We supply limb workshops with hands for adults who have lost the left hand and work with a body-powered arm. We need a prosthetic left hand, worked by the wearer's shoulder harness, that looks like a hand and does daily jobs: picking up small things, carrying a full drinks can, holding things of uneven shape. The wearer must be able to feel and grade the grip through the harness. The thumb has to meet the index finger for small things and get out of the way for bulky ones.

Each workshop fits the hand to one wearer's arm. It must therefore screw into the wrist unit already there, accept the harness cable already there, and be kept up with hand tools. Wear and stretch must be taken up without opening the hand. It is a middle-priced product: cost matters, but less than weight and reliability.

The wrist unit is open through its middle, where the cable arrives, and the forearm behind it is hollow.

| Item | Target or limit |
|---|---|
| Volume | 60 a year |
| Wrist unit | 1/2-20 UNF, takes a 25 mm stud |
| Harness cable | 3/16 inch ball on a 1/8 inch shank |
| Harness | up to 270 N, at most 50 mm of travel |
| Pinch, thumb to index | at least 8 N at 100 N pull |
| Payload | drinks can, 66 mm across, 0.4 kg |
| Knock at a fingertip, sideways or backward | 40 N |
| Load at the thumb's tip | 40 N |
| Wrist unit's face to longest fingertip | at most 215 mm |
| Palm breadth | at most 95 mm |
| Mass | at most 300 g |
| Use | outdoors, wet, -20 to 50 °C; dropped from 1 m |

---

The harness decides most of this hand. It gives 270 N and 50 mm, and an everyday pull of 100 N has to become 8 N at the fingertips. A hand that springs shut and is pulled open would grip with its spring alone, so the wearer couldn't grade the grip. I let the pull close the fingers, and elastic cords on their backs open them.

**Getting 8 N out of 100 N**

The index pad stands 84 mm from its knuckle pin, and a cord inside a slim finger can pull about 8.4 mm from that pin. That is a loss of ten to one. If the harness pulled the fingers directly and the index got a quarter, the pinch would be 2.5 N. So I do two things.

First, the drive cord runs from the wrist round a sheave and back to a fixed end. The sheave's carrier, the node, pulls with twice the force over half the way: 22 mm for 44 mm of harness. A 3:1 purchase would need 66 mm, which the harness hasn't got.

Second, the fingers don't share evenly. A balance bar rocks on the node with arms of 16 and 20 mm, so the index gets 20/36, or five ninths. At 100 N that is 111 N, and 111 × 8.4 / 84 = 11 N. The return elastic costs about 1 N and friction more; I estimate 9 N. A small bar on the other arm, 8.5 to 17 mm, gives a third of the rest to each of the other three fingers. One rigid bar would be simpler, but the first finger to touch would stop all four. Here each goes on until it meets something.

At 270 N the node pulls 540 N, the index cord 300 N, or up to 360 N if the index is held wide open, and the others 80 N each. The closing cords are 1.2 mm polyethylene braid that breaks at 1,200 N; the drive cord is 1.6 mm and breaks at 2,400 N. At the end of its stroke the node's two cheeks land on a pillar in the palm: 540 N on 2 × 2.3 × 8 mm is 15 MPa, which printed nylon bears.

**Fingers that don't roll back**

Each finger has two moving links, and one cord closes both. In a pinch the thumb pushes the pad back, with a lever of 84 mm at the knuckle and 51 mm at the middle joint. If the cord pulled equally at both joints, the middle one would curl. It winds on a drum there, 4.2 mm from the pin, half the knuckle's lever. Half is less than 51/84, so the middle joint stays open on its stop.

The hinges are 4.76 mm stainless pins in reamed nylon. The knuckles are awkward. They follow the arch of a hand, so one axle can't serve all four. The links stand only 2.5 to 3.3 mm apart, so a 15.9 mm pin can't go in from the side either. I pin each finger on the bench to a metal tongue, drop the tongue into a socket in the palm and hold it with one M4 screw from the back. A sideways 40 N at the fingertip bends that 6 × 6 mm tongue with 3.3 N m: 3,290 / 36 = 91 MPa. Nylon would break at about half of that, so it is 6061-T6. The tongue also carries a ceramic eyelet, because a loaded cord would saw into printed nylon where it enters the palm. For the same reason the cord leaves the inner link over a steel pin.

**The thumb**

Driving the thumb would spend harness travel and make the grip harder to aim. I leave it rigid, set by the other hand. 40 N across its pad, 46 mm from the upright axle, is 1.8 N m. A friction hub of 8.3 mm radius would need over 700 N of clamping at a friction of 0.3. A sprung steel bolt does it in 4 mm: 1.8 N m at about 6.7 mm radius is some 275 N, or 21 MPa on the hole's nylon wall. There are two holes, opposed and 60° aside, and nothing between them. A slider on the back of the hand draws the bolt against 8 N.

**Wrist and cable**

The stud is stainless 303 with an 8.3 mm bore. A fingertip knock bends it with at most 40 N × 198 mm = 7.9 N m, or 86 MPa at the thread's root. The cable's ball drops into a receiver in that bore and swivels there, so turning the hand doesn't twist the cord; a screwed sleeve keeps it in. The receiver travels 44 mm and the thread with its relief is 25 mm long. If the bore ended there, the receiver would come out at the bottom in a pinch or a fist, and behind a badly led cable it could miss the bore on its way back: the hand would stay clenched on what it holds. So the stud runs on below its thread as a plain tube, 30 mm long and 10.7 mm across, which is less than the thread's core. At the end of the travel the nose and 5 mm of the sleeve are still in it, and 11 mm of the sleeve stands out, to be screwed off. The screws at the wrist's face need a key with a 75 mm blade, to reach past the tube.

The drive cord's fixed end is knotted in a small block, which a screw at the wrist's face draws down by 5 mm. The purchase halves that to 2.5 mm of slack taken up in every finger. The hand comes off the wrist unit for it, but stays shut and strung.

**Making sixty a year**

Twelve pieces are shaped: palm, cover, eight links, thumb and slider. Moulds for eight different shapes won't pay at this volume, and the cords' curved ways would need awkward cores. I print them in PA12 from powder, which needs no supports in the passages and is nearly as strong across its layers as along them. Bores are reamed, since a printed hole isn't a bearing. The palm is hollow with 2.3 mm walls and an open back, so powder comes out and cords go in. Metal pieces are simple: laser-cut tongues and bar cheeks, sawn blocks, turned stud, pins and receiver. Dowels, clips, screws, inserts, eyelets and the axle's nut are bought.

The node runs on its two pins in grooved rails, one in the palm and one in the cover. The rails lie along the line of pull, so they only steady it.

**Assembly and service**

Inserts, axle nut, spring, bolt and slider go in first, then the thumb and its axle from the wrist. The fingers are dropped in and screwed. The tension block, with the drive cord already knotted in it, and the stud follow, then the receiver, and the node with its bars through the back. Cords and elastics are threaded and tied there, and the cover closes it with two screws. To hook on the harness, the fingers are folded by hand until the receiver stands out of the tube; its sleeve is screwed off and slid up the tube, and the ball goes in.

**Check against the brief**

- Length: met, 193 mm of 215. Palm breadth: met, about 82 mm of 95.
- Mass: adding up the pieces comes to some 280 g, 40 g over my budget. The metal eyes called for below add some 12 g, which makes 292 g. That is only 8 g under the limit, and these guesses may be further out than that; to be weighed.
- Wrist thread: met, 1/2-20 UNF. Cable ball: met, 4.76 mm in a 5 mm window, with its 3.2 mm shank in a 3.4 mm slit. Stud length: the thread keeps to the 25 mm, but the tube reaches 30 mm beyond it; its fit through the wrist unit is to be tried.
- Harness travel: met, 44 mm of 50. Pull of 270 N: to be tested, with a proof pull that takes in the receiver, the pins and the knots.
- Pinch: estimated 9 N at 100 N; to be tested.
- Can: the tips of thumb and index open more than 70 mm, so it goes in between them; how deep it seats in the hand is to be tested. Between bare nylon pads 0.4 kg needs 0.4 × 9.81 / (2 × 0.3) = 6.5 N. On a wide-open index the cord's lever is only 4.3 mm: 100 N of pull gives at most 133 × 4.3 / 84 = 6.8 N, less about 1 N for the elastic, so a can may need a harder pull; to be tested, wet too.
- Fingertip knock: missed at 50 °C by my estimate, otherwise to be tested, and the tightest point. I estimate a peak of 42 MPa in the tip link's eye, and 46 MPa on the little finger, against about 48 MPa. At 50 °C nylon keeps some three quarters of that, 36 MPa. The eyes must be 6061-T6 set into the nylon, at a few grams each; their hold in it has to be worked out.
- Thumb load, 1 m drop, cold, heat and wet: to be tested. The joints have no seals.
- Slack taken up without opening the hand: met for the pulling cords, up to 2.5 mm at the fingers; missed for the elastics, which have no adjuster and must be knotted afresh, with both knots out of reach. The knot in the fingertip must lie on the outer side of the steel pin there, where a hook can draw it out through the open tip; whether the elastic gets past the pin has to be tried.
- Feeling and grading the grip: the pull sets it, but friction blurs it; to be tried by a wearer.
- Hand tools: 2 and 2.5 mm hex keys and a screwdriver undo the cover, fingers, thumb and stud. How a workshop drives out the pressed pins has to be worked out.
- Cost at 60 a year: not costed; the printed, metal and bought pieces must be priced before release.

Some weak spots stay open. The elastics waste pull: the index starts to close at about 20 N and the others only at 35 N. The pads are bare nylon, with modest grip; if the can slips, they must get softer faces, which aren't in the model yet.

The stud's tube needs a way 10.7 mm wide through the whole wrist unit, behind the thread too. Its fit there has to be tried, and the buyer must be asked how wide that way is; if it is narrower, the tube must change.

The model that follows has neither the metal eyes nor the elastics' outer knots. Both hold up its release.

design.py (build123d, millimetres) builds the pieces and their assembly, and ends with product, the parts list, where each made piece names the folder of its shop programs. Its other words: bodies: what moves as one, the first standing still; joins: how the copies of a body hold; joints: a tree, each at 0 in the pose drawn; after: joints that move first; holds_by: the pair that keeps a setting, or hand, or load; flexible: thin and springy; stops: copies that meet at the end of a range; couples: gears, screws, belts and cables; springs: their two ends; cables: drawn only; order: each copy with the way it comes from, and how far; show: about six seconds of the product at work; stands: false if it is held, hung or bolted down; mounted: what a wall, door or bench holds; part_of: the larger machine; yearly: how many are made in a year; spec: the ratings, loads, sizes and flows of such a product; tools: tool points with their payload. Part 1 of 2:

FILE: design.py
"""Body-powered prosthetic left hand.

The harness cable's ball is shut into a receiver in the hollow wrist stud. The drive cord runs from there round a sheave on the node
and back to a screw adjuster at the wrist, so the node pulls with twice the harness's force over half its way. A balance bar rocks on
the node. It gives five ninths of that to the index, which alone meets the thumb, and the rest to a small bar, which shares it among the other three.
Elastic cords on the back open the fingers. The thumb is set by hand, opposed or aside, and a sprung bolt locks it there.
"""
from collections import namedtuple
from functools import cache
from math import acos, cos, degrees, radians, sin, sqrt, tan

from build123d import *


UP = (Align.CENTER, Align.CENTER, Align.MIN)
DOWN = (Align.CENTER, Align.CENTER, Align.MAX)
ACROSS, FROM_BELOW, FROM_BACK = Rot(0, 90, 0), Rot(180, 0, 0), Rot(-90, 0, 0)
GAP = 0.3  # round a printed part in its slot or pocket
SWING_GAP = 0.5  # between a crown and the saddle that it swings over
EDGE = 0.3  # lead-in chamfers
PAST = 25  # how far a cut runs on, to be clear of the piece
DRILL_POINT = 118
CONE_SLOPE = 1 / tan(radians(DRILL_POINT / 2))

# Finger links. The origin lies in the saddle that the link sits on; z runs along the link, +y toward its back.
# Each link ends in a saddle, on which the crown of the next one sits.
# front: origin to palm facet; length: saddle to saddle; rest: bend of the open middle joint; shank: origin to rounded tip;
# middle_y: the middle joint's pin; pin: length of both hinge pins, 5/8 or 9/16 inch; eye: width of the tip link's eye; stops: see crowned_shank;
# heel: its back and its corner; tip: rows of height, half width, back and pad.
Size = namedtuple("Size", "width facet corner flank front elastic_y elastic_hole length rest shank middle_y pin eye heel stops tip")
LARGE = Size(width=17, facet=9, corner=4.8, flank=3.2, front=6.5, elastic_y=7.2, elastic_hole=3, length=36, rest=23, shank=33,
             middle_y=0.9, pin=15.9, eye=8.8, heel=(12, 5.5), stops=((2.6, 2.8), (4.1, 2.5)),
             tip=((5, 8.9, 8.1, -10.7), (10, 8.8, 5.7, -12.7), (15, 8.5, 2.3, -13.5), (19.5, 7.4, -1.2, -13.1),
                  (23, 5.2, -4.2, -11.6), (24.8, 2.6, -6.1, -9.9), (25.4, 0.6, -7.6, -8.4)))
SMALL = Size(width=15.5, facet=8, corner=4.4, flank=2.9, front=6.2, elastic_y=6.3, elastic_hole=2.6, length=29, rest=17, shank=30.5,
             middle_y=0.5, pin=14.3, eye=8, heel=(11.5, 6.5), stops=((2.6, 3), (3.8, 2.7)),
             tip=((4.6, 8, 7.5, -10.1), (9.2, 8, 5.2, -12), (13.8, 7.8, 2.1, -12.7), (18, 6.9, -0.9, -12),
                  (21.2, 4.9, -3.4, -10.2), (22.9, 2.4, -5, -8.4), (23.5, 0.6, -6.3, -7.1)))
SADDLE_R, SADDLE_DROP, SADDLE_HOLLOW_R, SADDLE_PROUD = 10.6, 8.5, 13, 0.1
KNUCKLE_HORN_R, LINK_HORN_R, HORN_Y, HORN_DROP = 11.9, 10.5, 10.2, 5.2  # a saddle's rim from the side; HORN_Y from the palm facet
BEVEL_TOP, BEVEL_R, BEVEL_HOLLOW_R, TAIL = 13, 6, 30, 2
BEVEL_START, BEVEL_ANGLE = 6, 47  # degrees from the palm facet
PASSAGE_W, PASSAGE_D, PASSAGE_WALL = 7.5, 4.5, 1.1
WINDOW_W, LIP_DROP, LIP_R = 7, 5.6, 4  # the D-shaped window in each saddle, and the round lip in front of it
PAD_HOLE_UP = 9
ELASTIC_KNOT_UP, ELASTIC_KNOT_HOLE_D = 3.5, 2.5  # a cross hole leads the elastic under the fingertip's recess, which hides its knot
RECESS_D, RECESS_Y, RECESS_UP = 7.8, -2.4, 6
KNUCKLE_RANGE, CLOSED_ANGLE = 95, 113  # degrees from straight, at the knuckle and at the middle joint

# Hinges: 3/16 inch pins, in the root of each joint's V, behind its windows.
PIN_D, KNUCKLE_Y, PIN_UP, MIDDLE_UP, EYE_R, CHEEK_R, NECK_H = 4.76, 2, 2.5, 1.5, 5.3, 4.7, 7
# Two flanks leave each eye at a tangent and run into its link, so that it hangs on a full neck. The back one is a flat sole, the stop of the open joint.
SOLE_ANGLE, KNUCKLE_FLANK, MIDDLE_FLANK, FLANK_L = -70, 160, 175, 11  # degrees from the back to where they leave the eye of an open finger
KNUCKLE_SEAT, MIDDLE_SEAT = 2.2, 2.4  # degrees by which a sole's seat is turned up to meet it
RUNNING_BORE, AXLE_BORE, METAL_PRESS = 4.85, 4.8, 0.02  # METAL_PRESS: what a pin's hole in aluminium is under its size
# At the middle joint the tip link's eye turns between the inner link's cheeks. A grooved pin slides in from the thumb's side, and an E-clip
# between eye and cheek holds it both ways. With the clip off it slides out again, and the flanks toward the little finger stay closed.
PIN_SKIN, PIN_SPARE, SIDE_GAP = 0.9, 0.2, 0.2  # the flank behind the pin's hole; room behind the pin; play beside an eye
CLIP_GROOVE, CLIP_D, CLIP_T, CLIP_MOUTH, CLIP_PLAY, CLIP_WAY = 3.2, 7, 0.6, 2.8, 0.05, 145  # DIN 6799; it is pushed in through the V
# At the knuckle the inner link's two eyes turn on a dowel in a metal tongue, which one screw from the back holds in the palm.
HEEL_IN, HEEL_UP, HEEL_TOP = 2, 4, 16  # the link's back swells to a heel over its sole
TONGUE_T, TONGUE_R, TONGUE_W, TONGUE_L, TONGUE_CHAMFER, TONGUE_SCREW_DROP, TONGUE_GAP = 6, 4, 6, 18.5, 0.6, 13.5, 0.15
BUTTON_THREAD, BUTTON_PITCH, BUTTON_L, BUTTON_D, BUTTON_H, BUTTON_KEY = 4, 0.7, 10, 7.6, 2.2, 2.5  # ISO 7380 M4
BUTTON_HOLE_D, BUTTON_SINK_D, BUTTON_GRIP = 4.2, 8.2, 4.2

# Closing cords. Each is tied to a steel pin in its fingertip and winds in a groove of the tip link's eye as on a drum, so it doesn't slide there
# and its lever is 4.2 over the first 30 degrees. It leaves the inner link over a steel guide pin, crosses the knuckle's V, and enters the palm through
# the knuckle's window, in a ceramic eyelet that the tongue carries. That lever is 4.3 when open and 8.4 in a pinch, twice the middle joint's,
CORD_D, DRIVE_CORD_D, CORD_PLAY = 1.2, 1.6, 0.05
ANCHOR_D, ANCHOR_L, ANCHOR_HOLE, ANCHOR_END = 3, 14, 2.9, 3.4  # ISO 2338: the bar in the fingertip's recess, pressed in through the pad's hole
GUIDE_D, GUIDE_L, GUIDE_HOLE, GUIDE_IN, GUIDE_UP = 4, 10, 3.9, 3.6, 15  # ISO 2338; GUIDE_IN from the palm facet
SLIT_W, SLIT_ROOM = 2.4, 2.2  # the cord's slit round that pin nicks the lip of the inner link's bevel
DRUM_R, DRUM_ANGLES = 3.6, (60, 235)  # the groove runs on past where the cord of an open finger leaves it
BRIDGE_R, BRIDGE_AT, BRIDGE_ANGLE, TUNNEL_W, TUNNEL_SLANT = 3, 9, 103, 2.2, 20  # the cord's way off the drum
TRACK_R, TRACK_DEPTH, TRACK_ANGLES = 1.5, 0.3, (150, 210)  # the milled groove in the tongue's head, where the cord of an open finger lies
BEAK_OUT, BEAK_DROP, BEAK_T = 7.4, 8, 3  # the tongue's round beak, from its pin
UNDER_BEAK = BEAK_DROP + BEAK_T + GAP
EYELET_OUT, EYELET_D, EYELET_SEAT, EYELET_BORE, EYELET_RIM_D, EYELET_RIM_H = 5.1, 3, 3.05, 1.6, 4, 1
EYELET_MOUTH_R, EYELET_LAND, EYELET_FOOT_R = 2, 0.1, 0.6
FAN_WS, FAN_FLARE, FAN_L, FAN_FRONT, FAN_BACK = (12, 20, 14, 14), 11, 16, 7, 1  # each cord's room under the beak; front and back from the pin
ELASTIC_D, INDEX_ELASTIC_D, ELASTIC_ASIDE, ELASTIC_BEND_DROP = 2, 2.5, 5.8, 8  # it passes beside the tongue's screw
ELASTIC_DRUM_R, ELASTIC_WRAP = 4.4, 125  # its groove in the tip link's eye
ELASTIC_Y, ELASTIC_BEND_UP = LARGE.elastic_y, 10  # where it passes behind the tongue's head; the little finger's hole slants there

# Wrist stud: 1/2-20 UNF, the standard thread of prosthetic wrist units.
STUD_D, STUD_L, STUD_PITCH, STUD_CHAMFER = 12.7, 55, 1.27, 1
STUD_BORE, STUD_LEAD_IN, STUD_THROAT, STUD_MOUTH_R, RELIEF_D, RELIEF_W = 8.3, 0.9, 5.5, 2, 11, 3
STUD_TUBE_L = 30  # of STUD_L: a plain tube below the thread, which keeps the ball receiver in line over the whole stroke; heights count from its foot
PLATE_D, PLATE_T, SCREW_CIRCLE, SCREW_COUNT, SCREW_ANGLE = 34, 3, 25, 4, 20
SCREW_D, SCREW_PITCH, SCREW_L, SCREW_HEAD_D, SCREW_HOLE_D, SCREW_SINK_D = 3, 0.5, 8, 6.72, 3.4, 6.9  # ISO 10642 M3
SCREW_KEY, SOCKET_DEPTH = 2, 1.3
INSERT_D, INSERT_L, BOSS_D, BOSS_PAST, BOSS_WALL = 4, 6, 9, 0.5, 2
PLATE_TOP = STUD_L + PLATE_T
SCREW_SUNK = (SCREW_SINK_D - SCREW_HEAD_D) / 2

# Ball receiver: it takes the 3/16 inch ball terminal of a standard harness cable, with its 1/8 inch shank, and swivels on it.
# It stands out of the stud's tube when the fingers are folded by hand. Its sleeve, which stays on the drive cord, is then screwed off its stem to open
# the window; screwed down, it shuts the ball in over the whole stroke, taut or slack.
RECEIVER_D, RECEIVER_L, RECEIVER_Z, RECEIVER_FOOT, RECEIVER_ROOF = 6.5, 15, 30.5, 2.5, 1
STEM_D, STEM_PITCH, STEM_L, STEM_RELIEF_D, STEM_RELIEF_W = 5, 0.8, 5.5, 3.8, 1.5  # M5
BALL_ROOM, SHANK_ROOM, KNOT_HOLE_D = 5, 3.4, 2
SLEEVE_D, SLEEVE_BORE, SLEEVE_NOSE = 8, 6.6, 1.2  # its nose rests in the drill's cone at the bore's end
# At the full stroke the nose is still in the stud's tube. The stem's tip and the sleeve's nose form one cone, which leads the receiver in at assembly.
TAPER_TIP_D, TAPER_ANGLE = 3, 30  # degrees from the axis
TAPER_SLOPE = 1 / tan(radians(TAPER_ANGLE))
SLEEVE_UP, SLEEVE_TOP = RECEIVER_FOOT, RECEIVER_L + STEM_L  # the receiver's foot stands out of it, to be held by
RECEIVER_TOP = SLEEVE_TOP + (STEM_D - TAPER_TIP_D) / 2 * TAPER_SLOPE
STUD_BORE_L = RECEIVER_Z + SLEEVE_TOP - (STUD_BORE / 2 - SLEEVE_D / 2 + SLEEVE_NOSE) * CONE_SLOPE

# Cord drive inside the palm. It lies in one plane, which leans back from the stud's mouth to the knuckles' eyelets;
# in that plane's frame z runs up the plane and +y toward the cover.
DRIVE_Y, DRIVE_Z, DRIVE_LEAN = 2, 57, 11
# The rail lies along the line of pull, from between the drive cord's two legs to the fingers' resultant, so it only steadies the node:
# in a pinch, a wrap or a fist it takes about a tenth of the harness's pull, and a third at most with the index held wide open.
RAIL_X, RAIL_SKEW = -5.7, 4.5
PURCHASE, NODE_STROKE, NODE_LOW = 2, 22, 31  # NODE_LOW: the sheave's centre at the full stroke
SHEAVE_PITCH_D, SHEAVE_D, SHEAVE_W, SHEAVE_BORE, SHEAVE_GROOVE = 13, 15, 5, 4.1, 2
NODE_W, NODE_T, NODE_SLOT_W, NODE_FOOT, NODE_WEB, NODE_PIN_UP = 8, 10, 5.4, 5, (8, 10.5), 19  # heights from the sheave's centre
# Each bar is two cheeks on two pressed pins, and rocks on a pin in its middle hole. The small bar lies between the balance bar's cheeks.
# Its short arm carries the loop of the middle and ring fingers, its long arm the little finger's cord: a third for each.
Bar = namedtuple("Bar", "ends hub_r pin")
BALANCE_BAR, SMALL_BAR = Bar(ends=(-16, 20), hub_r=5, pin=10), Bar(ends=(-8.5, 17), hub_r=4.2, pin=6)
CHEEK_T, BAR_END_R, BAR_BORE = 2, 3.6, 4.1
# The node's two pins stand out on both faces, and run in grooved rails on the palm and on the cover.
RUNNER_OUT, RAIL_WALL, RAIL_WEB, RAIL_SPARE = 3, 2.2, 3, 1
# At the full stroke both cheeks of the node land on a pillar that stands on the stud's plate, in line with the pull.
# The drive cord's fixed end is knotted in a square block in the pillar's side. A screw in the stud's plate, reached from the wrist's face, draws
# the block down: its 5 of travel take up 2.5 of slack in all four fingers, and leave the node 2 to spare for stretch.
BLOCK_X, BLOCK_Y, BLOCK_W, BLOCK_L, BLOCK_TRAVEL, BLOCK_ROOF, BLOCK_KNOT_D, BLOCK_WALL = -12, 5, 6, 16, 5, 1.8, 4.4, 1.8
TENSION_SCREW_L, CORD_WAY_D = 12, 10
STROKE, NODE_UP, BLOCK_Z = PURCHASE * NODE_STROKE, NODE_LOW + NODE_STROKE, PLATE_TOP + BLOCK_TRAVEL
BAR_T = SMALL_BAR.pin + 2 * (SIDE_GAP + CHEEK_T)
KNOT_UP = BLOCK_L - BLOCK_ROOF - BLOCK_KNOT_D / 2

# Palm. Its sections run from the middle of the palm face toward the little finger and round the back
FLANGE_D, FLANGE_H = 50, 2.3
CUFF_Z, HEEL_Z, RING_Z, CREST_Z = STUD_L + FLANGE_H, 82, 146, 164
CUFF_R, CUFF_ANGLES = 24.5, (-90, -66, -42, -17, 8, 35, 62, 90, 118, 147, 177, 205, 229, 250)
WRIST = [(0.5, -19.5), (12, -18), (22, -14), (29.5, -5.5), (31.5, 6), (24.5, 15), (12.5, 21.5),
         (-1, 24), (-15, 21.5), (-26.5, 12.5), (-31.5, -1), (-27, -12), (-18.5, -16.5), (-9.5, -19)]
HEEL = [(0, -12.5), (14, -12.5), (27, -12), (37, -6), (39, 5), (31, 15), (16, 22),
        (-1, 24), (-18, 22), (-33, 14), (-40.5, 0.5), (-35, -11.5), (-24, -15.5), (-12, -14)]
WAIST = [(0, -1), (14, 0), (27.5, 0), (37.5, 6.5), (40, 15.5), (32.5, 24), (17.5, 28.5),
         (-0.5, 29.5), (-18.5, 28), (-34, 21.5), (-40.5, 9), (-36, -3), (-26.5, -7.5), (-13.5, -4)]
RING = [(0, 14.5), (13.5, 14.7), (26, 14.2), (34.3, 17), (37.5, 24), (33.5, 31.5), (18.5, 34),
        (0, 34.5), (-18.5, 33.5), (-36.3, 31), (-41.3, 22.5), (-36.5, 14.7), (-26.5, 13.8), (-13.5, 13.7)]
CREST = [(0, 17.8), (13.5, 17.7), (25, 17.1), (34.3, 18), (35.3, 25), (31, 31.5), (18.5, 34.5),
         (0, 36), (-18.5, 35.5), (-37, 33.5), (-41.3, 25.5), (-39.5, 18), (-26.5, 17.3), (-13.5, 17.5)]
FINGER_PITCH, INDEX_X = 19.5, -31.5
Finger = namedtuple("Finger", "name size x y z lean")
FINGERS = [Finger(name, size, INDEX_X + k * FINGER_PITCH, y, z, lean) for k, (name, size, y, z, lean) in enumerate([
    ("index", LARGE, 22, 154.5, 11.5), ("middle", LARGE, 23, 157, 14), ("ring", LARGE, 23, 154, 9), ("little", SMALL, 22, 154.3, 7)])]
PALM_HOLE_D, PALM_HOLE_Z, PALM_HOLE_DEPTH = 3, 140.5, 6  # each opens into a cord's way; a hook through it leads the cord on
SEAM_W, SEAM_DEPTH = 0.6, 0.3  # the fine lines round the heel and under the knuckles
WALL, ROOM_FLOOR, ROOM_ROOF = 2.3, 61.5, 135
# A cover on the back of the hand gives the way to the cords. Its corners and screws as x and z.
COVER = [(-9, 68), (15, 68), (32, 102), (32, 134), (-33.5, 134), (-33.5, 100), (-9, 93)]
COVER_SCREWS = [(3, 73), (-2.5, 135.5)]
COVER_T, COVER_CORNER, COVER_TAB_R, LEDGE_W, LEDGE_ROOT, LEDGE_T, COVER_SCREW_L, COVER_INSERT_L = 2.7, 5, 5, 2, 5, 1.6, 6, 4

# Thumb. The origin lies on its upright axis, under its hub; it points to -y when opposed to the index.
THUMB_X, THUMB_Y = -32.8, 0
THUMB_SET, THUMB_RANGE = 15, 60
THUMB_W, THUMB_D, THUMB_CORNER = 16.2, 15.8, 7.5
THUMB_RUNS, THUMB_RISES, THUMB_BEND_RS = (9, 27, 31.4), (46, 70), (9, 18)
THUMB_TIP = ((6.5, 9, 8.9, -7.4), (13.5, 9.3, 9.9, -5.7), (20, 9.1, 10.4, -4.1), (26, 8, 9.8, -2.5),
             (30.5, 5.8, 7.9, -1.1), (32.9, 3, 5, 0), (33.7, 0.7, 2.7, 1.5))
NOTCH_BEVEL_Y, NOTCH_BEVEL_ANGLE = -8, 65
HUB_D, HUB_H, HUB_TOP_R, HUB_FOOT_R = 16.6, 16.2, 3.5, 1
SEAT_BELOW, SEAT_ABOVE, AXLE_BOSS_D = 4, 5, 12  # the palm is solid so far below and above the hub, and round its axle
AXLE_BELOW, AXLE_ABOVE, AXLE_SLOT_W, AXLE_SLOT_DEPTH = 6, 4, 0.8, 1.2  # its bearing lengths in the palm, and its screwdriver slot
AXLE_THREAD_L, AXLE_RELIEF_D, AXLE_RELIEF_W, AXLE_CHAMFER, AXLE_NECK_HOLE = 7.5, 2.3, 1.5, 0.2, 3.2
NUT_AF, NUT_H, NUT_HEX_H, NUT_UP, NUT_GAP, NUT_WAY = 5.5, 4, 2.4, 2, 0.15, 50  # ISO 10511 M3, pushed into a slot from inside the palm
LUG_R, LUG_W, LUG_H, LUG_ANGLE, LUG_GAP = 11, 6, 5, 85, 0.1  # stop lug
# Thumb lock: a steel bolt enters one of two holes in the hub. A slider on the back of the hand draws it, and keeps it in the palm.
LOCK_ANGLE, LOCK_UP, LOCK_WALL, LOCK_FIT, LOCK_THROW, LOCK_SPARE = 45, 5, 1.6, 0.1, 3.3, 0.4
BOLT_D, BOLT_L, NOSE_D, NOSE_L, NOSE_CHAMFER, BOLT_SCREW_AT, BOLT_CUP_D, BOLT_CUP_L = 6, 14, 4, 3.5, 0.5, 6.5, 4.4, 4
SLIDER_L, SLIDER_W, SLIDER_T, SLIDER_OUT, SLIDER_STEM, SLIDER_STEM_FOOT, SLIDER_RIDGE_R, SLIDER_SCREW_L = 13, 8.5, 3, 7.5, 5.4, 2, 1, 12
SPRING_D, SPRING_WIRE, SPRING_COILS, SPRING_FREE, SPRING_FITTED = 4.2, 0.5, 8, 12.5, 6.5  # 8 N with the bolt drawn, 3.6 N shot
THUMB_Z = HEEL_Z + GAP
NOTCH_H = HUB_H + 2 * GAP
AXLE_Z, AXLE_SHANK = HEEL_Z - AXLE_BELOW, AXLE_BELOW + NOTCH_H + AXLE_ABOVE
AXLE_L = AXLE_SHANK + AXLE_THREAD_L
BOLT_AT = HUB_D / 2 + NOSE_L  # the bolt's shoulder from the thumb's axis, with its nose on the hub's round
SPRING_AT = BOLT_AT + BOLT_L - BOLT_CUP_L
LOCK_FLOOR, LOCK_BORE_L = SPRING_AT + SPRING_FITTED, BOLT_AT + BOLT_L + 1


def polar(r, angle):
    return (r * cos(radians(angle)), r * sin(radians(angle)))


def sector(r, first, last):
    with BuildSketch() as slice_:
        with BuildLine():
            arc = CenterArc((0, 0), r, first, last - first)
            Polyline(arc @ 1, (0, 0), arc @ 0)
        make_face()
    return slice_.sketch


def led_in_hole(diameter, depth):
    """A hole that runs up from z = 0, with a chamfer at its mouth."""
    r = diameter / 2
    with BuildPart() as hole:
        with BuildSketch(Plane.XZ):
            Polygon((0, 0), (r + EDGE, 0), (r, EDGE), (r, depth), (0, depth), align=None)
        revolve(axis=Axis.Z)
    return hole.part


def drilled_hole(diameter, depth):
    """A hole that runs up from z = 0 and ends in the drill's point."""
    r = diameter / 2
    with BuildPart() as hole:
        with BuildSketch(Plane.XZ):
            Polygon((0, 0), (r, 0), (r, depth), (0, depth + r * CONE_SLOPE), align=None)
        revolve(axis=Axis.Z)
    return hole.part


def point(place, x=0, y=0, z=0):
    return (place * Pos(x, y, z)).position


def heading(place, x, y, z):
    return point(place, x, y, z) - place.position


def loop(points, z):
    """A smooth closed section through points, at height z."""
    return Face(Wire([Edge.make_spline([(x, y, z) for x, y in points], periodic=True, parameters=list(range(len(points) + 1)))]))


def inset(points, wall):
    """The points of a section, moved inward by a wall."""
    ring = [Vector(p) for p in points]
    inward = [(ring[(k + 1) % len(ring)] - ring[k - 1]).normalized().rotate(Axis.Z, 90) for k in range(len(ring))]
    return [tuple(p + way * wall)[:2] for p, way in zip(ring, inward)]


def oval(half, back, pad, fullness, count=24):
    """Points round an oval from pad to back; a fullness over 2 squares it a little."""
    bulge = lambda v: abs(v) ** (2 / fullness) * (1 if v > 0 else -1)
    return [(half * bulge(c), (back + pad) / 2 + (back - pad) / 2 * bulge(s)) for c, s in (polar(1, 360 * k / count) for k in range(count))]


def outline(section, count=24, proud=0.3):
    """Points round a section at even angles, just outside it: a fine step rings each digit where its rounded end begins."""
    centre, wire = section.bounding_box().center(), section.faces()[0].outer_wire()
    rim = [wire.position_at(k / 720) - centre for k in range(720)]
    spots = [max(rim, key=lambda p: p.normalized().dot(Vector(polar(1, 360 * k / count)))) for k in range(count)]
    return [tuple(centre + p + p.normalized() * proud)[:2] for p in spots]


def egg(section, rows, steps=14):
    """The rounded end of a digit: lofted from the section of its shank, at even steps along curves through the rows."""
    rings = [(0, outline(section)), *((up, oval(half, back, pad, 2 + 0.25 * (1 - up / rows[-1][0]) ** 2)) for up, half, back, pad in rows)]
    meridians = [Edge.make_spline([(*ring[k], up) for up, ring in rings], parameters=list(range(len(rings)))) for k in range(len(rings[0][1]))]
    with BuildPart() as end:
        stations = [[Vector(line.geom_adaptor().Value((len(rings) - 1) * k / steps)) for line in meridians] for k in range(steps + 1)]
        loft([loop([(p.X, p.Y) for p in station], station[0].Z) for station in stations])
    return end.part


def passage_y(size):
    return PASSAGE_WALL + PASSAGE_D / 2 - size.front


def link_section(size):
    """A round back, two narrow flanks, and a flat facet between round corners on the palm side."""
    half, waist = size.width / 2, size.corner - size.front
    back = waist + size.flank
    with BuildSketch() as section:
        with BuildLine():
            ThreePointArc((half, back), (0, back + half), (-half, back))
            for side in (1, -1):
                Line((side * half, back), (side * half, waist))
                TangentArc((side * half, waist), (side * size.facet / 2, -size.front), tangent=(0, -1))
            Line((-size.facet / 2, -size.front), (size.facet / 2, -size.front))
        make_face()
    return section.sketch


@cache
def saddle_roll(size, grow=0.0):
    """The hollow roll whose top is a joint's saddle."""
    half, throat = size.width / 2 + GAP, SADDLE_R + grow
    horn = throat + SADDLE_HOLLOW_R - sqrt(SADDLE_HOLLOW_R ** 2 - half ** 2)
    centre = (0, SADDLE_R - SADDLE_PROUD - size.front, -SADDLE_DROP)
    with BuildPart() as roll:
        with BuildSketch(Plane(centre, x_dir=(1, 0, 0), z_dir=(0, -1, 0))):
            with BuildLine():
                ThreePointArc((-half, -horn), (0, -throat), (half, -horn))
                Polyline((half, -horn), (FINGER_PITCH, -horn), (FINGER_PITCH, 0), (-FINGER_PITCH, 0), (-FINGER_PITCH, -horn), (-half, -horn))
            make_face()
        revolve(axis=Axis(centre, (1, 0, 0)))
    return roll.part


KNUCKLE_PIN = Pos(0, KNUCKLE_Y, PIN_UP)


def middle_pin(size):
    return Pos(0, size.middle_y, MIDDLE_UP)


def tip_eye(size):
    """The middle joint's pin, seen from the tip link."""
    return Pos(point(Rot(-size.rest, 0, 0) * middle_pin(size)))


def pin_end(size):
    """How far the middle joint's pin goes in, past the link's middle."""
    return size.width / 2 - PIN_SKIN - PIN_SPARE


def clip_x(size):
    """The clip's face toward the eye."""
    return -size.eye / 2 - SIDE_GAP / 2


def guide_pin(size):
    return Pos(0, GUIDE_IN - size.front, GUIDE_UP)


def anchor_pin(size):
    """The anchor pin's inner end; z points out through the pad."""
    return Pos(0, ANCHOR_END, size.shank + PAD_HOLE_UP) * Rot(90, 0, 0)


def middle_range(size):
    return CLOSED_ANGLE - size.rest


def turned(pin, angle):
    return pin * Rot(angle, 0, 0) * pin.inverse()


def pin_hole(diameter, end):
    """The blind, flat-bottomed hole across a link for a pin that goes in from the thumb's side."""
    with BuildPart() as hole:
        with Locations(Pos(end, 0, 0) * ACROSS):
            Cylinder(diameter / 2, PAST, align=DOWN)
    return hole.part


@cache
def saddle_cut(size, width, aside=0):
    """What is taken off a link's end or the palm's top to leave the saddle."""
    with BuildPart() as cut:
        with Locations((aside, 0, -SADDLE_DROP)):
            Box(width, 2 * PAST, PAST, align=UP)
        add(saddle_roll(size), mode=Mode.SUBTRACT)
    return cut.part


def lip_cut():
    """What is taken off the front of a saddle's window to leave its round lip."""
    with BuildPart() as cut:
        with BuildSketch(Plane.XZ.offset(WINDOW_W / 2)):
            with Locations((0, LIP_R - LIP_DROP)):
                Circle(LIP_R)
            Rectangle(WINDOW_W - 2 * GAP, PAST, mode=Mode.INTERSECT)
        extrude(amount=WINDOW_W)
    return cut.part


def eye(angles, r=EYE_R):
    """An eye with its sole and its front flank; larger and with both turned, the room that it takes over its swing."""
    feet = [Vector(polar(r, angle)) for angle in angles]
    back, front = (foot + Vector(polar(FLANK_L, angle + way * 90)) for foot, angle, way in zip(feet, angles, (1, -1)))
    with BuildSketch(Plane.YZ) as profile:
        Circle(r)
        Polygon((0, 0), feet[0], back, (back.X, 1.5 * FLANK_L), (front.X, 1.5 * FLANK_L), front, feet[1], align=None)
    return profile.sketch


def eye_room(size):
    """The slot in an inner link's saddle, in which the tip link's eye turns beside the pin's clip."""
    with BuildPart() as room:
        profile = eye((SOLE_ANGLE + MIDDLE_SEAT, MIDDLE_FLANK + middle_range(size)), EYE_R + GAP)
        extrude(Pos(size.eye / 2 + SIDE_GAP, 0, 0) * profile, amount=size.eye + CLIP_T + 2 * SIDE_GAP, dir=(-1, 0, 0))
    return room.part


def heel(size):
    """The swelling of an inner link's back at the knuckle; it runs out into the shank."""
    back, (out, corner) = size.corner - size.front + size.flank + size.width / 2, size.heel
    with BuildPart() as swelling:
        for z, depth, less in ((-SADDLE_DROP, out, 0), (HEEL_UP, out, 0), (HEEL_TOP, back - HEEL_IN, HEEL_IN)):
            with BuildSketch(Plane.XY.offset(z)):
                with Locations((0, depth)):
                    RectangleRounded(size.pin - less, depth + corner - less, corner - less / 2, align=(Align.CENTER, Align.MAX))
        loft(ruled=True)
    return swelling.part


def knuckle_eyes(size):
    """The two eyes, one each side of the tongue, each with its half of the sole."""
    with BuildPart() as eyes:
        add(heel(size))
        with Locations(KNUCKLE_PIN):
            Box(size.pin, 2 * EYE_R, 2 * FLANK_L, align=(Align.CENTER, Align.MAX, Align.CENTER))
        extrude(KNUCKLE_PIN * eye((SOLE_ANGLE, KNUCKLE_FLANK)), amount=FINGER_PITCH, both=True, mode=Mode.INTERSECT)
        with Locations(KNUCKLE_PIN * ACROSS):
            Cylinder(EYE_R, size.pin)
        Box(TONGUE_T + 2 * SIDE_GAP, 2 * PAST, 2 * PAST, mode=Mode.SUBTRACT)
    return eyes.part


def cord_passage(size, start, end):
    """The closing cord's passage on the palm side of the pins."""
    with BuildPart() as way:
        with BuildSketch(Plane.XY.offset(start)):
            with Locations((0, passage_y(size))):
                SlotOverall(PASSAGE_W, PASSAGE_D)
        extrude(amount=end - start)
    return way.part


@cache
def bevel_cut(size):
    """The hollow bevel under a link's palm facet."""
    with BuildLine() as profile:
        bend = JernArc((-size.front, BEVEL_TOP), polar(1, BEVEL_START - 90), BEVEL_R, BEVEL_ANGLE - BEVEL_START)
        Line(bend @ 1, bend @ 1 + (bend % 1) * size.width)
    path = Plane.YZ.location * profile.wire()
    with BuildPart() as cut:
        with BuildSketch(Plane(path @ 0, (1, 0, 0), path % 0)):
            with Locations((0, BEVEL_HOLLOW_R)):
                Circle(BEVEL_HOLLOW_R)
        sweep(path=path)
    return cut.part


def saddle_room(size, horn_r):
    """The room that a saddle takes from the crown that has folded over it."""
    with BuildPart() as room:
        with Locations((0, HORN_Y - size.front, -HORN_DROP)):
            Cylinder(horn_r + SWING_GAP, FINGER_PITCH, rotation=(0, 90, 0))
        add(saddle_roll(size, SWING_GAP), mode=Mode.INTERSECT)
        with Locations((0, -size.front - SWING_GAP, -SADDLE_DROP + SWING_GAP)):
            Box(FINGER_PITCH, size.front, PAST, align=(Align.CENTER, Align.MIN, Align.MAX))
    return room.part


def crowned_shank(size, length, rest, pin, travel, stops, horn_r, swelling=None):
    """A link's shank. Its crown rests on the back of the saddle when open, and on the saddle's front when closed;
    stops: the degrees by which its back and its front are turned toward the saddle, to meet it."""
    saddle = Rot(-rest, 0, 0)
    with BuildPart() as shank:
        extrude(Pos(0, 0, -TAIL) * link_section(size), amount=length + TAIL, dir=(0, 0, 1))
        if swelling:
            add(swelling)
            split(bisect_by=Plane.XY.offset(-TAIL))
        add(saddle * turned(pin, -stops[0]) * saddle_roll(size, SWING_GAP), mode=Mode.SUBTRACT)
        add(saddle * turned(pin, stops[1] - travel) * saddle_room(size, horn_r), mode=Mode.SUBTRACT)
        add(bevel_cut(size), mode=Mode.SUBTRACT)
    return shank.part


def tip_lug(size):
    """The tip link's eye, with its sole out to the link's back."""
    with BuildPart() as lug:
        extrude(tip_eye(size) * eye((SOLE_ANGLE - size.rest, MIDDLE_FLANK - size.rest)), amount=size.eye / 2, both=True)
        extrude(link_section(size), amount=PAST, both=True, mode=Mode.INTERSECT)
    return lug.part


def inner_link(size):
    head, guide = Pos(0, 0, size.length) * middle_pin(size), guide_pin(size).position
    with BuildPart() as cheeks:
        with Locations(head):
            Cylinder(CHEEK_R, FINGER_PITCH, rotation=(0, 90, 0))
        extrude(link_section(size), amount=size.length + PAST, dir=(0, 0, 1), mode=Mode.INTERSECT)
    with BuildPart() as link:
        add(crowned_shank(size, size.length + PIN_UP + NECK_H, 0, KNUCKLE_PIN, KNUCKLE_RANGE, size.stops[0], KNUCKLE_HORN_R, heel(size)))
        add(Pos(0, 0, size.length) * saddle_cut(size, FINGER_PITCH), mode=Mode.SUBTRACT)
        add(cheeks.part)
        add([head * eye_room(size), Pos(0, 0, size.length) * lip_cut()], mode=Mode.SUBTRACT)
        add(head * pin_hole(AXLE_BORE, pin_end(size) + PIN_SPARE), mode=Mode.SUBTRACT)
        # the passage narrows to a slit round the guide pin, which the nylon carries close to the cord
        add(cord_passage(size, -PAST, guide.Z - GUIDE_D / 2 - PASSAGE_WALL), mode=Mode.SUBTRACT)
        add(cord_passage(size, guide.Z + GUIDE_D + PASSAGE_WALL, size.length + PAST), mode=Mode.SUBTRACT)
        add(knuckle_eyes(size))
        with Locations(KNUCKLE_PIN * ACROSS):
            Cylinder(TONGUE_R + GAP, TONGUE_T + 2 * SIDE_GAP, mode=Mode.SUBTRACT)
            Cylinder(RUNNING_BORE / 2, FINGER_PITCH, mode=Mode.SUBTRACT)
        with BuildSketch(Plane.YZ):
            behind, lip = guide.Y + GUIDE_D / 2 + SLIT_ROOM, guide.Z - GUIDE_D / 2 + GAP
            Polygon((-PAST, PIN_UP), (behind, PIN_UP), (behind, guide.Z + GUIDE_D), (passage_y(size), size.length + PIN_UP),
                    (passage_y(size) - SLIT_ROOM / 2, guide.Z + 2 * GUIDE_D), (guide.Y, guide.Z), (guide.Y, lip), (-PAST, lip), align=None)
        extrude(amount=SLIT_W / 2, both=True, mode=Mode.SUBTRACT)
        add(guide_pin(size) * pin_hole(GUIDE_HOLE, GUIDE_L / 2), mode=Mode.SUBTRACT)
        bore = Pos(0, size.elastic_y, ELASTIC_BEND_UP) * Face(Wire.make_circle(size.elastic_hole / 2))
        for way in ((0, 0, 1), (0, ELASTIC_Y - size.elastic_y, PIN_UP - ELASTIC_BEND_UP)):
            extrude(bore, amount=size.length, dir=way, mode=Mode.SUBTRACT)
    return link.part


def bridge(size):
    """The middle of the round that keeps the cord down on the tip link's eye, and turns it up the link."""
    return tip_eye(size) * Pos(0, *polar(BRIDGE_AT, BRIDGE_ANGLE))


def cord_tunnel(size):
    """The groove in the eye, and the way from there round the bridge and up into the passage."""
    centre, drum = bridge(size).position, tip_eye(size).position
    with BuildPart() as way:
        with BuildSketch(Plane.YZ):
            with Locations((centre.Y, centre.Z)):
                add(sector(BRIDGE_R + TUNNEL_W, -180, TUNNEL_SLANT))
                Circle(BRIDGE_R, mode=Mode.SUBTRACT)
            with Locations(Pos(centre.Y, centre.Z) * Rot(0, 0, TUNNEL_SLANT) * Pos(BRIDGE_R, 0)):
                Rectangle(TUNNEL_W, (centre.Y + BRIDGE_R + TUNNEL_W - passage_y(size)) / sin(radians(TUNNEL_SLANT)) - GUIDE_D, align=(Align.MIN, Align.MIN))
            with Locations((drum.Y, drum.Z)):
                add(sector(BRIDGE_AT - BRIDGE_R - CORD_PLAY, *DRUM_ANGLES))
                Circle(DRUM_R, mode=Mode.SUBTRACT)
        extrude(amount=SLIT_W / 2, both=True)
    return way.part


def elastic_groove(size):
    """The groove through the sole, in which the elastic lies on the eye of a bent joint."""
    drum = tip_eye(size).position
    with BuildPart() as way:
        with BuildSketch(Plane.YZ):
            with Locations((drum.Y, drum.Z)):
                add(sector(FLANK_L, -ELASTIC_WRAP, 0))
                Circle(ELASTIC_DRUM_R, mode=Mode.SUBTRACT)
            split(bisect_by=Plane.YZ.offset(size.elastic_y), keep=Keep.BOTTOM)
        extrude(amount=size.elastic_hole / 2, both=True)
    return way.part


def fingertip_link(size):
    with BuildPart() as link:
        add(crowned_shank(size, size.shank, size.rest, middle_pin(size), middle_range(size), size.stops[1], LINK_HORN_R))
        with Locations(*[tip_eye(size) * Rot(0, side, 0) * Pos(0, 0, size.eye / 2) for side in (90, -90)]):  # room for the cheeks
            Cylinder(CHEEK_R + GAP, size.width, align=UP, mode=Mode.SUBTRACT)
        add(Pos(0, 0, size.shank) * egg(link_section(size), size.tip))
        add(cord_passage(size, -PAST, size.shank + RECESS_UP + EDGE), mode=Mode.SUBTRACT)
        add(tip_lug(size))
        with Locations((0, size.elastic_y, -PAST)):  # it breaks out on the back of the bent tip
            Cylinder(size.elastic_hole / 2, size.shank + 2 * PAST, align=UP, mode=Mode.SUBTRACT)
        add(elastic_groove(size), mode=Mode.SUBTRACT)
        with Locations((0, size.elastic_y, size.shank + ELASTIC_KNOT_UP)):
            Cylinder(ELASTIC_KNOT_HOLE_D / 2, size.elastic_y - RECESS_Y, rotation=(90, 0, 0), align=UP, mode=Mode.SUBTRACT)
        with Locations((0, RECESS_Y, size.shank + RECESS_UP)):
            Cylinder(RECESS_D / 2, PAST, align=UP, mode=Mode.SUBTRACT)
        add(anchor_pin(size) * Pos(0, 0, PAST) * FROM_BELOW * drilled_hole(ANCHOR_HOLE, PAST), mode=Mode.SUBTRACT)
        with Locations(tip_eye(size) * ACROSS):
            Cylinder(RUNNING_BORE / 2, FINGER_PITCH, mode=Mode.SUBTRACT)
        add(cord_tunnel(size), mode=Mode.SUBTRACT)
    return link.part


def tongue_outline(gap=0.0):
    """With a gap, the tongue's socket: its back and its foot bear on the palm."""
    with BuildSketch() as outline_:
        Circle(TONGUE_R + gap)
        with Locations((TONGUE_W / 2, 0)):
            Rectangle(TONGUE_W + gap, TONGUE_L, align=(Align.MAX, Align.MAX))
    return outline_.sketch


def beak_plan(width, gap=0.0):
    """The tongue's beak, seen along the finger: a D with its flat on the shank. Wider, it is the knuckle's window."""
    with BuildSketch() as plan:
        with Locations((0, width / 2 - BEAK_OUT - gap)):
            Circle(width / 2)
            Rectangle(width, width, align=(Align.CENTER, Align.MIN))
        split(bisect_by=Plane.XZ.offset(TONGUE_W / 2 - gap))
    return plan.sketch


TONGUE_THREAD = Pos(0, TONGUE_W / 2, -TONGUE_SCREW_DROP) * FROM_BACK
FINGER_SCREW = TONGUE_THREAD * Pos(0, 0, BUTTON_GRIP)
EYELET = Pos(0, -EYELET_OUT, -BEAK_DROP)


def make_knuckle_tongue():
    with BuildPart() as tongue:
        with BuildSketch(Plane.YZ) as side:
            add(tongue_outline())
            chamfer(side.vertices().group_by(Axis.Y)[0], TONGUE_CHAMFER)
        extrude(amount=TONGUE_T / 2, both=True)
        extrude(Pos(0, 0, -BEAK_DROP) * beak_plan(TONGUE_T), amount=BEAK_T, dir=(0, 0, -1))
        with BuildSketch(Plane.XY.rotated((TRACK_ANGLES[0] - 180, 0, 0))):
            with Locations((0, TRACK_DEPTH - TONGUE_R - TRACK_R)):
                Circle(TRACK_R)
        revolve(axis=Axis.X, revolution_arc=TRACK_ANGLES[1] - TRACK_ANGLES[0], mode=Mode.SUBTRACT)
        with Locations(*[(0, *polar(TONGUE_R - TRACK_DEPTH + TRACK_R, angle)) for angle in TRACK_ANGLES]):
            Sphere(TRACK_R, mode=Mode.SUBTRACT)
        with Locations(Pos(-TONGUE_T / 2, 0, 0) * ACROSS):
            add(led_in_hole(PIN_D - METAL_PRESS, TONGUE_T), mode=Mode.SUBTRACT)
        with Locations(TONGUE_THREAD):
            Cylinder(BUTTON_THREAD / 2, TONGUE_W, align=DOWN, mode=Mode.SUBTRACT)
        with Locations(EYELET):
            Cylinder(EYELET_SEAT / 2, BEAK_T, align=DOWN, mode=Mode.SUBTRACT)
    return tongue.part


def groove_at(size):
    """The near wall of the clip's groove, from the pin's leading end."""
    return pin_end(size) - clip_x(size) - CLIP_PLAY / 2


def grooved_pin(size):
    with BuildPart() as pin:
        Cylinder(PIN_D / 2, size.pin, align=UP)
        chamfer(pin.edges().filter_by(GeomType.CIRCLE), EDGE)
        with BuildSketch(Plane.XZ):
            with Locations((CLIP_GROOVE / 2, groove_at(size))):
                Rectangle(PIN_D, CLIP_T + CLIP_PLAY, align=(Align.MIN, Align.MIN))
        revolve(axis=Axis.Z, mode=Mode.SUBTRACT)
    return pin.part


def make_grooved_hinge_pin_large():
    return grooved_pin(LARGE)


def make_grooved_hinge_pin_small():
    return grooved_pin(SMALL)


def make_inner_finger_link_large():
    return inner_link(LARGE)


def make_inner_finger_link_small():
    return inner_link(SMALL)


def make_fingertip_link_large():
    return fingertip_link(LARGE)


def make_fingertip_link_small():
    return fingertip_link(SMALL)


def knuckle(finger):
    return Location((finger.x, finger.y, finger.z), (-finger.lean, 0, 0))


def middle_joint(finger):
    return knuckle(finger) * Pos(0, 0, finger.size.length)


def fingertip(finger):
    return middle_joint(finger) * Rot(finger.size.rest, 0, 0)


def knuckle_axis(finger):
    return knuckle(finger) * KNUCKLE_PIN


def middle_axis(finger):
    return middle_joint(finger) * middle_pin(finger.size)


SCREW_SPOTS = [polar(SCREW_CIRCLE / 2, SCREW_ANGLE + 360 * k / SCREW_COUNT) for k in range(SCREW_COUNT)]
PLATE_HOLES = [*SCREW_SPOTS, (BLOCK_X, BLOCK_Y)]
DRIVE = Pos(0, DRIVE_Y, DRIVE_Z) * Rot(-DRIVE_LEAN, 0, 0)
RAIL = DRIVE * Pos(RAIL_X, 0, 0) * Rot(0, -RAIL_SKEW, 0)
NODE = RAIL * Pos(0, 0, NODE_UP)
BAR = NODE * Pos(0, 0, NODE_PIN_UP) * Rot(0, RAIL_SKEW, 0)
INDEX_END, SMALL_BAR_HUB = (BAR * Pos(x, 0, 0) for x in BALANCE_BAR.ends)
LOOP_END, LITTLE_END = (SMALL_BAR_HUB * Pos(x, 0, 0) for x in SMALL_BAR.ends)
BLOCK = Pos(BLOCK_X, BLOCK_Y, BLOCK_Z)
THUMB_AXIS = Pos(THUMB_X, THUMB_Y, THUMB_Z)
THUMB_PLACE = THUMB_AXIS * Rot(0, 0, -THUMB_SET)
AXLE = Pos(THUMB_X, THUMB_Y, AXLE_Z)
NUT = AXLE * Pos(0, 0, AXLE_SHANK + NUT_UP) * Rot(0, 0, NUT_WAY)
LOCK = THUMB_AXIS * Pos(0, 0, LOCK_UP) * Rot(0, 0, LOCK_ANGLE) * ACROSS
SLIDER = LOCK * Pos(0, 0, BOLT_AT + BOLT_SCREW_AT) * FROM_BACK


@cache
def palm_body(wall=0.0):
    """Wrist and palm as two lofts that meet at the heel; with a wall, the room inside them."""
    cuff, wrist, heel, waist, ring = (inset(s, wall) for s in ([polar(CUFF_R, a) for a in CUFF_ANGLES], WRIST, HEEL, WAIST, RING))
    with BuildPart() as body:
        loft([loop(cuff, CUFF_Z), loop(wrist, (CUFF_Z + HEEL_Z) / 2), loop(heel, HEEL_Z)])
        loft([loop(heel, HEEL_Z), loop(waist, (HEEL_Z + RING_Z) / 2), loop(ring, RING_Z)])
    return body.part


@cache
def on_skin(x, z, side):
    """A place on the palm's face (side -1) or back (side 1); its z points out of the skin."""
    spot, normal = palm_body().find_intersection_points(Axis((x, side * 2 * PAST, z), (0, -side, 0)))[0]
    return Location(Plane(spot, z_dir=normal))


def palm_hole(finger):
    return on_skin(finger.x, PALM_HOLE_Z, -1)


def cover_screws():
    return [on_skin(x, z, 1) for x, z in COVER_SCREWS]


def clip_place(finger):
    """The clip of a middle joint; its mouth is toward +x, and leads on the way in."""
    return middle_axis(finger) * Pos(clip_x(finger.size), 0, 0) * Rot(CLIP_WAY + 90, 0, 0) * Rot(0, -90, 0)


def elastic_way(finger):
    """The elastic's way in the palm, seen from the knuckle: round the tongue's screw, then down through the roof of the hollow."""
    aside = ELASTIC_ASIDE * (-1) ** FINGERS.index(finger)
    return Vector(0, ELASTIC_Y, PIN_UP - 1), Vector(aside, ELASTIC_Y, -ELASTIC_BEND_DROP), Vector(aside, ELASTIC_Y, ROOM_ROOF - finger.z - ELASTIC_D)


def knuckle_block():
    with BuildPart() as block:
        loft([loop(RING, RING_Z), loop(CREST, CREST_Z)])
        for finger, wider, aside in zip(FINGERS, (3.2, 0.2, 0.2, 3), (-1.5, 0, 0, 0)):  # the outer two run out of the flanks
            add(knuckle(finger) * saddle_cut(finger.size, FINGER_PITCH + wider, aside), mode=Mode.SUBTRACT)
    return block.part


def fan(width):
    """The cord's room under a tongue's beak; it widens down into the hollow."""
    foot = UNDER_BEAK - TONGUE_L
    with BuildPart() as room:
        with BuildSketch(Plane.XZ):
            Polygon((0, 0), (0, -FAN_L), (width / 2, -FAN_L), (width / 2, -FAN_FLARE), (TONGUE_T / 2, 0), align=None)
            mirror(about=Plane.YZ)
        extrude(amount=FAN_FRONT)
        with BuildSketch(Plane.YZ):
            Polygon((-FAN_FRONT, 0), (-FAN_FRONT, -FAN_L), (-FAN_BACK, -FAN_L), (-TONGUE_W / 2, foot), (-TONGUE_W / 2, 0), align=None)
        extrude(amount=width, both=True, mode=Mode.INTERSECT)
    return KNUCKLE_PIN * Pos(0, 0, -UNDER_BEAK) * room.part


@cache
def knuckle_socket(size):
    """The window in a knuckle's saddle with its lip, and behind it the room of the two eyes, the tongue's socket and the seat of its screw."""
    with BuildPart() as socket:
        extrude(Pos(0, 0, -UNDER_BEAK) * beak_plan(WINDOW_W, TONGUE_GAP), amount=PAST, dir=(0, 0, 1))
        add(KNUCKLE_PIN.inverse() * lip_cut())
        extrude(eye((SOLE_ANGLE + KNUCKLE_SEAT, KNUCKLE_FLANK + KNUCKLE_RANGE), EYE_R + GAP), amount=size.pin / 2 + GAP, both=True)
        with BuildSketch(Plane.YZ):
            add(tongue_outline(TONGUE_GAP))
        extrude(amount=TONGUE_T / 2 + TONGUE_GAP, both=True)
        with Locations(FINGER_SCREW):
            Cylinder(BUTTON_HOLE_D / 2, BUTTON_GRIP, align=DOWN)
            Cylinder(BUTTON_SINK_D / 2, PAST, align=UP)
    return KNUCKLE_PIN * socket.part


def elastic_hole(finger):
    mouth, bend, knot = elastic_way(finger)
    with BuildPart() as hole:
        with Locations(bend):
            Sphere(finger.size.elastic_hole / 2 + 0.1)
        for end in (mouth, knot):
            with Locations(Plane(bend, z_dir=end - bend)):
                Cylinder(finger.size.elastic_hole / 2, (end - bend).length + ELASTIC_D, align=UP)
    return hole.part


def seams():
    """Two fine grooves round the palm, at its heel and under its knuckles."""
    with BuildPart() as lines:
        for points, z in ((HEEL, HEEL_Z), (RING, RING_Z)):
            with Locations((0, 0, z)):
                Box(4 * PAST, 4 * PAST, SEAM_W)
            extrude(loop(inset(points, SEAM_DEPTH), z), amount=SEAM_W, both=True, mode=Mode.SUBTRACT)
    return lines.part


def cover_outline(grow):
    """The cover seen from the back, drawn through to the plane of the drive."""
    with BuildPart() as prism:
        with BuildSketch(Plane.XZ) as plan:
            Polygon(*COVER, align=None)
            fillet(plan.vertices(), COVER_CORNER)
            with Locations(COVER_SCREWS[1]):
                Circle(COVER_TAB_R)
            offset(amount=grow)
        extrude(amount=-2 * PAST)
        split(bisect_by=Plane(DRIVE * FROM_BACK))
    return prism.part

def under_skin(grow, depth):
    """The skin within the cover's outline, down to a depth."""
    with BuildPart() as skin:
        add(cover_outline(grow))
        add(palm_body(depth), mode=Mode.SUBTRACT)
    return skin.part


def groove(side, grow=0.0):
    """The groove in which the node's pins run, in front (side -1) or in the cover (1); grown, its rail."""
    with BuildPart() as way:
        with BuildSketch(Plane.XZ.offset(-side * (BAR_T / 2 + SIDE_GAP))):
            with Locations((0, (NODE_LOW + NODE_UP + NODE_PIN_UP) / 2)):
                SlotOverall(NODE_STROKE + NODE_PIN_UP + GUIDE_D + 2 * (RAIL_SPARE + grow), GUIDE_D + 2 * (GAP + grow), rotation=90)
        extrude(amount=-side * (RUNNER_OUT + (PAST if grow and side > 0 else grow)))
    return RAIL * way.part


def palm_fittings():
    """What stands in the palm's hollow: the screw bosses, the rail on its web, the stop pillar with the block's guide, the thumb's seat and the lock's housing."""
    with BuildPart() as fittings:
        for screw, outward in zip(cover_screws(), (-1, 1)):
            with BuildSketch(Plane(screw.position, (0, 0, outward), heading(screw, 0, 0, 1))):
                SlotCenterPoint((BOSS_D / 2, 0), (0, 0), BOSS_D)
            extrude(amount=-COVER_T - COVER_INSERT_L - BOSS_PAST)
        with Locations(*SCREW_SPOTS):
            Cylinder(BOSS_D / 2, PLATE_TOP + INSERT_L + BOSS_PAST, align=UP)
        add(groove(-1, RAIL_WALL))
        with Locations(RAIL * Pos(0, -BAR_T / 2 - RUNNER_OUT, -NODE_FOOT)):
            Box(RAIL_WEB, PAST, NODE_FOOT + NODE_UP + NODE_PIN_UP, align=(Align.CENTER, Align.MAX, Align.MIN))
        with Locations(RAIL * Pos(0, BAR_T / 2, 0)):
            Box(NODE_W + GAP, BAR_T + RUNNER_OUT, NODE_LOW - NODE_FOOT, align=(Align.CENTER, Align.MAX, Align.MIN))
        with Locations((BLOCK_X, BLOCK_Y, PLATE_TOP)):
            Box(BLOCK_W + 2 * (GAP + BLOCK_WALL), BLOCK_W + 2 * (GAP + BLOCK_WALL), BLOCK_TRAVEL + BLOCK_L - BLOCK_ROOF, align=UP)
        with BuildSketch(Plane.XY.offset(HEEL_Z - SEAT_BELOW)):
            with Locations((THUMB_X + LUG_R + WALL, THUMB_Y + LUG_R + WALL)):
                RectangleRounded(2 * PAST, 2 * PAST, LUG_R, align=(Align.MAX, Align.MAX))
        extrude(amount=SEAT_BELOW + NOTCH_H + SEAT_ABOVE)
        with Locations((THUMB_X, THUMB_Y)):
            Cylinder(AXLE_BOSS_D / 2, AXLE_Z + AXLE_L + BOSS_WALL, align=UP)
        for bore, width, length in ((BOLT_D, SLIDER_W + 2 * GAP, LOCK_BORE_L), (BOLT_CUP_D, BOLT_D, LOCK_FLOOR)):
            with Locations(LOCK):
                Cylinder(bore / 2 + LOCK_WALL, length + LOCK_WALL, align=UP)
                Box(width + 2 * LOCK_WALL, PAST, length + LOCK_WALL, align=(Align.CENTER, Align.MIN, Align.MIN))
    return fittings.part


def palm_room():
    """The hollow of the palm, and its opening with the cover's ledge."""
    with BuildPart() as room:
        add(palm_body(WALL))
        add(under_skin(LEDGE_ROOT, COVER_T + LEDGE_T), mode=Mode.SUBTRACT)
        add(cover_outline(-LEDGE_W))
        split(bisect_by=Plane.XY.offset(ROOM_FLOOR), keep=Keep.TOP)
        split(bisect_by=Plane.XY.offset(ROOM_ROOF), keep=Keep.BOTTOM)
        add(palm_fittings(), mode=Mode.SUBTRACT)
    return room.part


def thumb_notch():
    """The thumb's room over its whole swing, with the track of its stop lug."""
    side = THUMB_W / 2 + GAP
    outer = Vector(polar(side, 180 - THUMB_RANGE))
    with BuildPart() as notch:
        with BuildSketch(Plane.XY.offset(-GAP)):
            Circle(HUB_D / 2 + GAP)
            Polygon((0, 0), outer, outer + Vector(polar(PAST, 270 - THUMB_RANGE)), (side, -PAST), (side, 0), align=None)
        extrude(amount=NOTCH_H)
        with BuildSketch(Plane.YZ.offset(side)):
            foot = Vector(NOTCH_BEVEL_Y, HUB_H + GAP)
            Polygon(foot, foot + Vector(polar(PAST, 180 - NOTCH_BEVEL_ANGLE)), (-PAST, HUB_H), (NOTCH_BEVEL_Y, HUB_H), align=None)
        extrude(amount=-PAST)
        with BuildSketch(Plane.XY.offset(HUB_H - LUG_H - GAP)):
            first, last = LUG_ANGLE - THUMB_RANGE, LUG_ANGLE
            near, far = Vector(polar(LUG_W / 2 + LUG_GAP, first - 90)), Vector(polar(LUG_W / 2 + LUG_GAP, last + 90))
            Polygon(near, near + Vector(polar(PAST, first)), far + Vector(polar(PAST, last)), far, align=None)
            Circle(LUG_R + GAP, mode=Mode.INTERSECT)
        extrude(amount=LUG_H + 2 * GAP)
    return notch.part


def lock_room():
    """The bolt's bore, the spring's pocket, and the slider's recess with the slot whose ends stop it."""
    travel = LOCK_THROW + LOCK_SPARE
    middle = SLIDER * Pos(0, travel / 2 - LOCK_SPARE, 0)
    with BuildPart() as room:
        with Locations(LOCK):
            Cylinder((BOLT_D + LOCK_FIT) / 2, LOCK_BORE_L, align=UP)
            Cylinder(BOLT_CUP_D / 2 + 0.1, LOCK_FLOOR, align=UP)
        with BuildSketch(Plane(middle)):
            SlotOverall(SLIDER_STEM + travel, SLIDER_STEM + GAP, rotation=90)
        extrude(amount=SLIDER_OUT)
        with BuildSketch(Plane(middle).offset(SLIDER_OUT - GAP)):
            SlotOverall(SLIDER_L + travel + 2 * GAP, SLIDER_W + 2 * GAP, rotation=90)
        extrude(amount=PAST)
    return room.part


def axle_room():
    """The axle's bore from the wrist's slope, and the slot for its nut."""
    with BuildPart() as room:
        with Locations(AXLE * Pos(0, 0, AXLE_SHANK)):
            Cylinder(AXLE_BORE / 2, AXLE_Z + AXLE_SHANK - STUD_L, align=DOWN)
            Cylinder(AXLE_NECK_HOLE / 2, AXLE_THREAD_L + 2 * BOSS_WALL, align=UP)
        with BuildSketch(Plane(NUT)):
            RegularPolygon(NUT_AF / 2 + NUT_GAP, 6, major_radius=False)
            Rectangle(AXLE_BOSS_D, NUT_AF + 2 * NUT_GAP, align=(Align.MIN, Align.CENTER))
        extrude(amount=NUT_H + GAP)
    return room.part


def drive_room():
    """The seat of the stud's plate with its inserts, the cord's way through the floor, the block's pocket, the sheave's room in the pillar,
    the room of the balance bar's end over the thumb's seat, and the groove in the rail."""
    with BuildPart() as room:
        with Locations((0, 0, STUD_L)):
            add(led_in_hole(PLATE_D + 2 * GAP, PLATE_T))
        with Locations((0, 0, PLATE_TOP)):
            Cylinder(CORD_WAY_D / 2, INSERT_L, align=UP)
            with Locations(*SCREW_SPOTS):
                add(led_in_hole(INSERT_D, INSERT_L + 2 * BOSS_PAST))
            with Locations((BLOCK_X, BLOCK_Y)):
                Box(BLOCK_W + 2 * GAP, BLOCK_W + 2 * GAP, BLOCK_TRAVEL + BLOCK_L + GAP, align=UP)
        with Locations(RAIL * Pos(0, 0, NODE_LOW - NODE_FOOT)):
            Box(SHEAVE_D, NODE_SLOT_W, SHEAVE_D - NODE_FOOT)
        with Locations(NODE * Pos(0, 0, NODE_PIN_UP - NODE_STROKE) * Rot(0, RAIL_SKEW, 0) * Pos(BALANCE_BAR.ends[0] - BAR_END_R - SWING_GAP, 0, 0)):
            Box(4 * BAR_END_R, BAR_T + 2 * SWING_GAP, 2 * BALANCE_BAR.hub_r, align=(Align.MIN, Align.CENTER, Align.CENTER))
        add(groove(-1))
    return room.part


def make_palm():
    with BuildPart() as part:
        with Locations((0, 0, STUD_L)):
            Cylinder(FLANGE_D / 2, FLANGE_H, align=UP)
        add([palm_body(), knuckle_block()])
        add(seams(), mode=Mode.SUBTRACT)
        add([*(knuckle(f) * knuckle_socket(f.size) for f in FINGERS), *(knuckle(f) * elastic_hole(f) for f in FINGERS)], mode=Mode.SUBTRACT)
        add([knuckle(f) * fan(width) for f, width in zip(FINGERS, FAN_WS)], mode=Mode.SUBTRACT)
        with Locations(*[palm_hole(f) * Pos(0, 0, -PALM_HOLE_DEPTH) for f in FINGERS]):
            Cylinder(PALM_HOLE_D / 2, 2 * PALM_HOLE_DEPTH, align=UP, mode=Mode.SUBTRACT)
        add(palm_room(), mode=Mode.SUBTRACT)
        add(under_skin(GAP, COVER_T), mode=Mode.SUBTRACT)
        with Locations(*cover_screws()):
            Cylinder(INSERT_D / 2, BOSS_D, align=DOWN, mode=Mode.SUBTRACT)
        add([drive_room(), THUMB_AXIS * thumb_notch(), axle_room(), lock_room()], mode=Mode.SUBTRACT)
    return part.part


def make_back_cover():
    with BuildPart() as rail:  # it passes through the opening, so beside the thumb's lock it has one wall only
        add(groove(1, RAIL_WALL))
        add(cover_outline(-LEDGE_W - GAP), mode=Mode.INTERSECT)
        add(groove(1), mode=Mode.SUBTRACT)
    with BuildPart() as hollow:
        add(palm_body(COVER_T))
        add(rail.part, mode=Mode.SUBTRACT)
    with BuildPart() as cover:
        add(cover_outline(0))
        add(palm_body(), mode=Mode.INTERSECT)
        add(hollow.part, mode=Mode.SUBTRACT)
        with Locations(*cover_screws()):
            CounterSinkHole(SCREW_HOLE_D / 2, SCREW_SINK_D / 2, BOSS_D / 2, 90)
    return cover.part


def thumb_section():
    with BuildSketch() as section:
        RectangleRounded(THUMB_W, THUMB_D, THUMB_CORNER)
    return section.sketch


def thumb_spine():
    """Three straight runs, each steeper than the last."""
    with BuildLine() as path:
        run = Line((0, 0), (-THUMB_RUNS[0], 0))
        for length, rise, was, radius in zip(THUMB_RUNS[1:], THUMB_RISES, (0, *THUMB_RISES), THUMB_BEND_RS):
            bend = JernArc(run @ 1, run % 1, radius, was - rise)
            run = Line(bend @ 1, bend @ 1 + (bend % 1) * length)
    return Pos(0, 0, HUB_H / 2) * Plane.YZ.location * path.wire()


def thumb_end():
    """Where the thumb's rounded tip begins; +y looks toward the fingers."""
    spine = thumb_spine()
    return Plane(spine @ 1, (1, 0, 0), spine % 1)


def lock_holes():
    """Where the bolt enters the hub at the thumb's two settings; z points into it."""
    return [Pos(0, 0, LOCK_UP) * Rot(0, 0, LOCK_ANGLE + turn) * Pos(HUB_D / 2, 0, 0) * Rot(0, -90, 0) for turn in (0, THUMB_RANGE)]
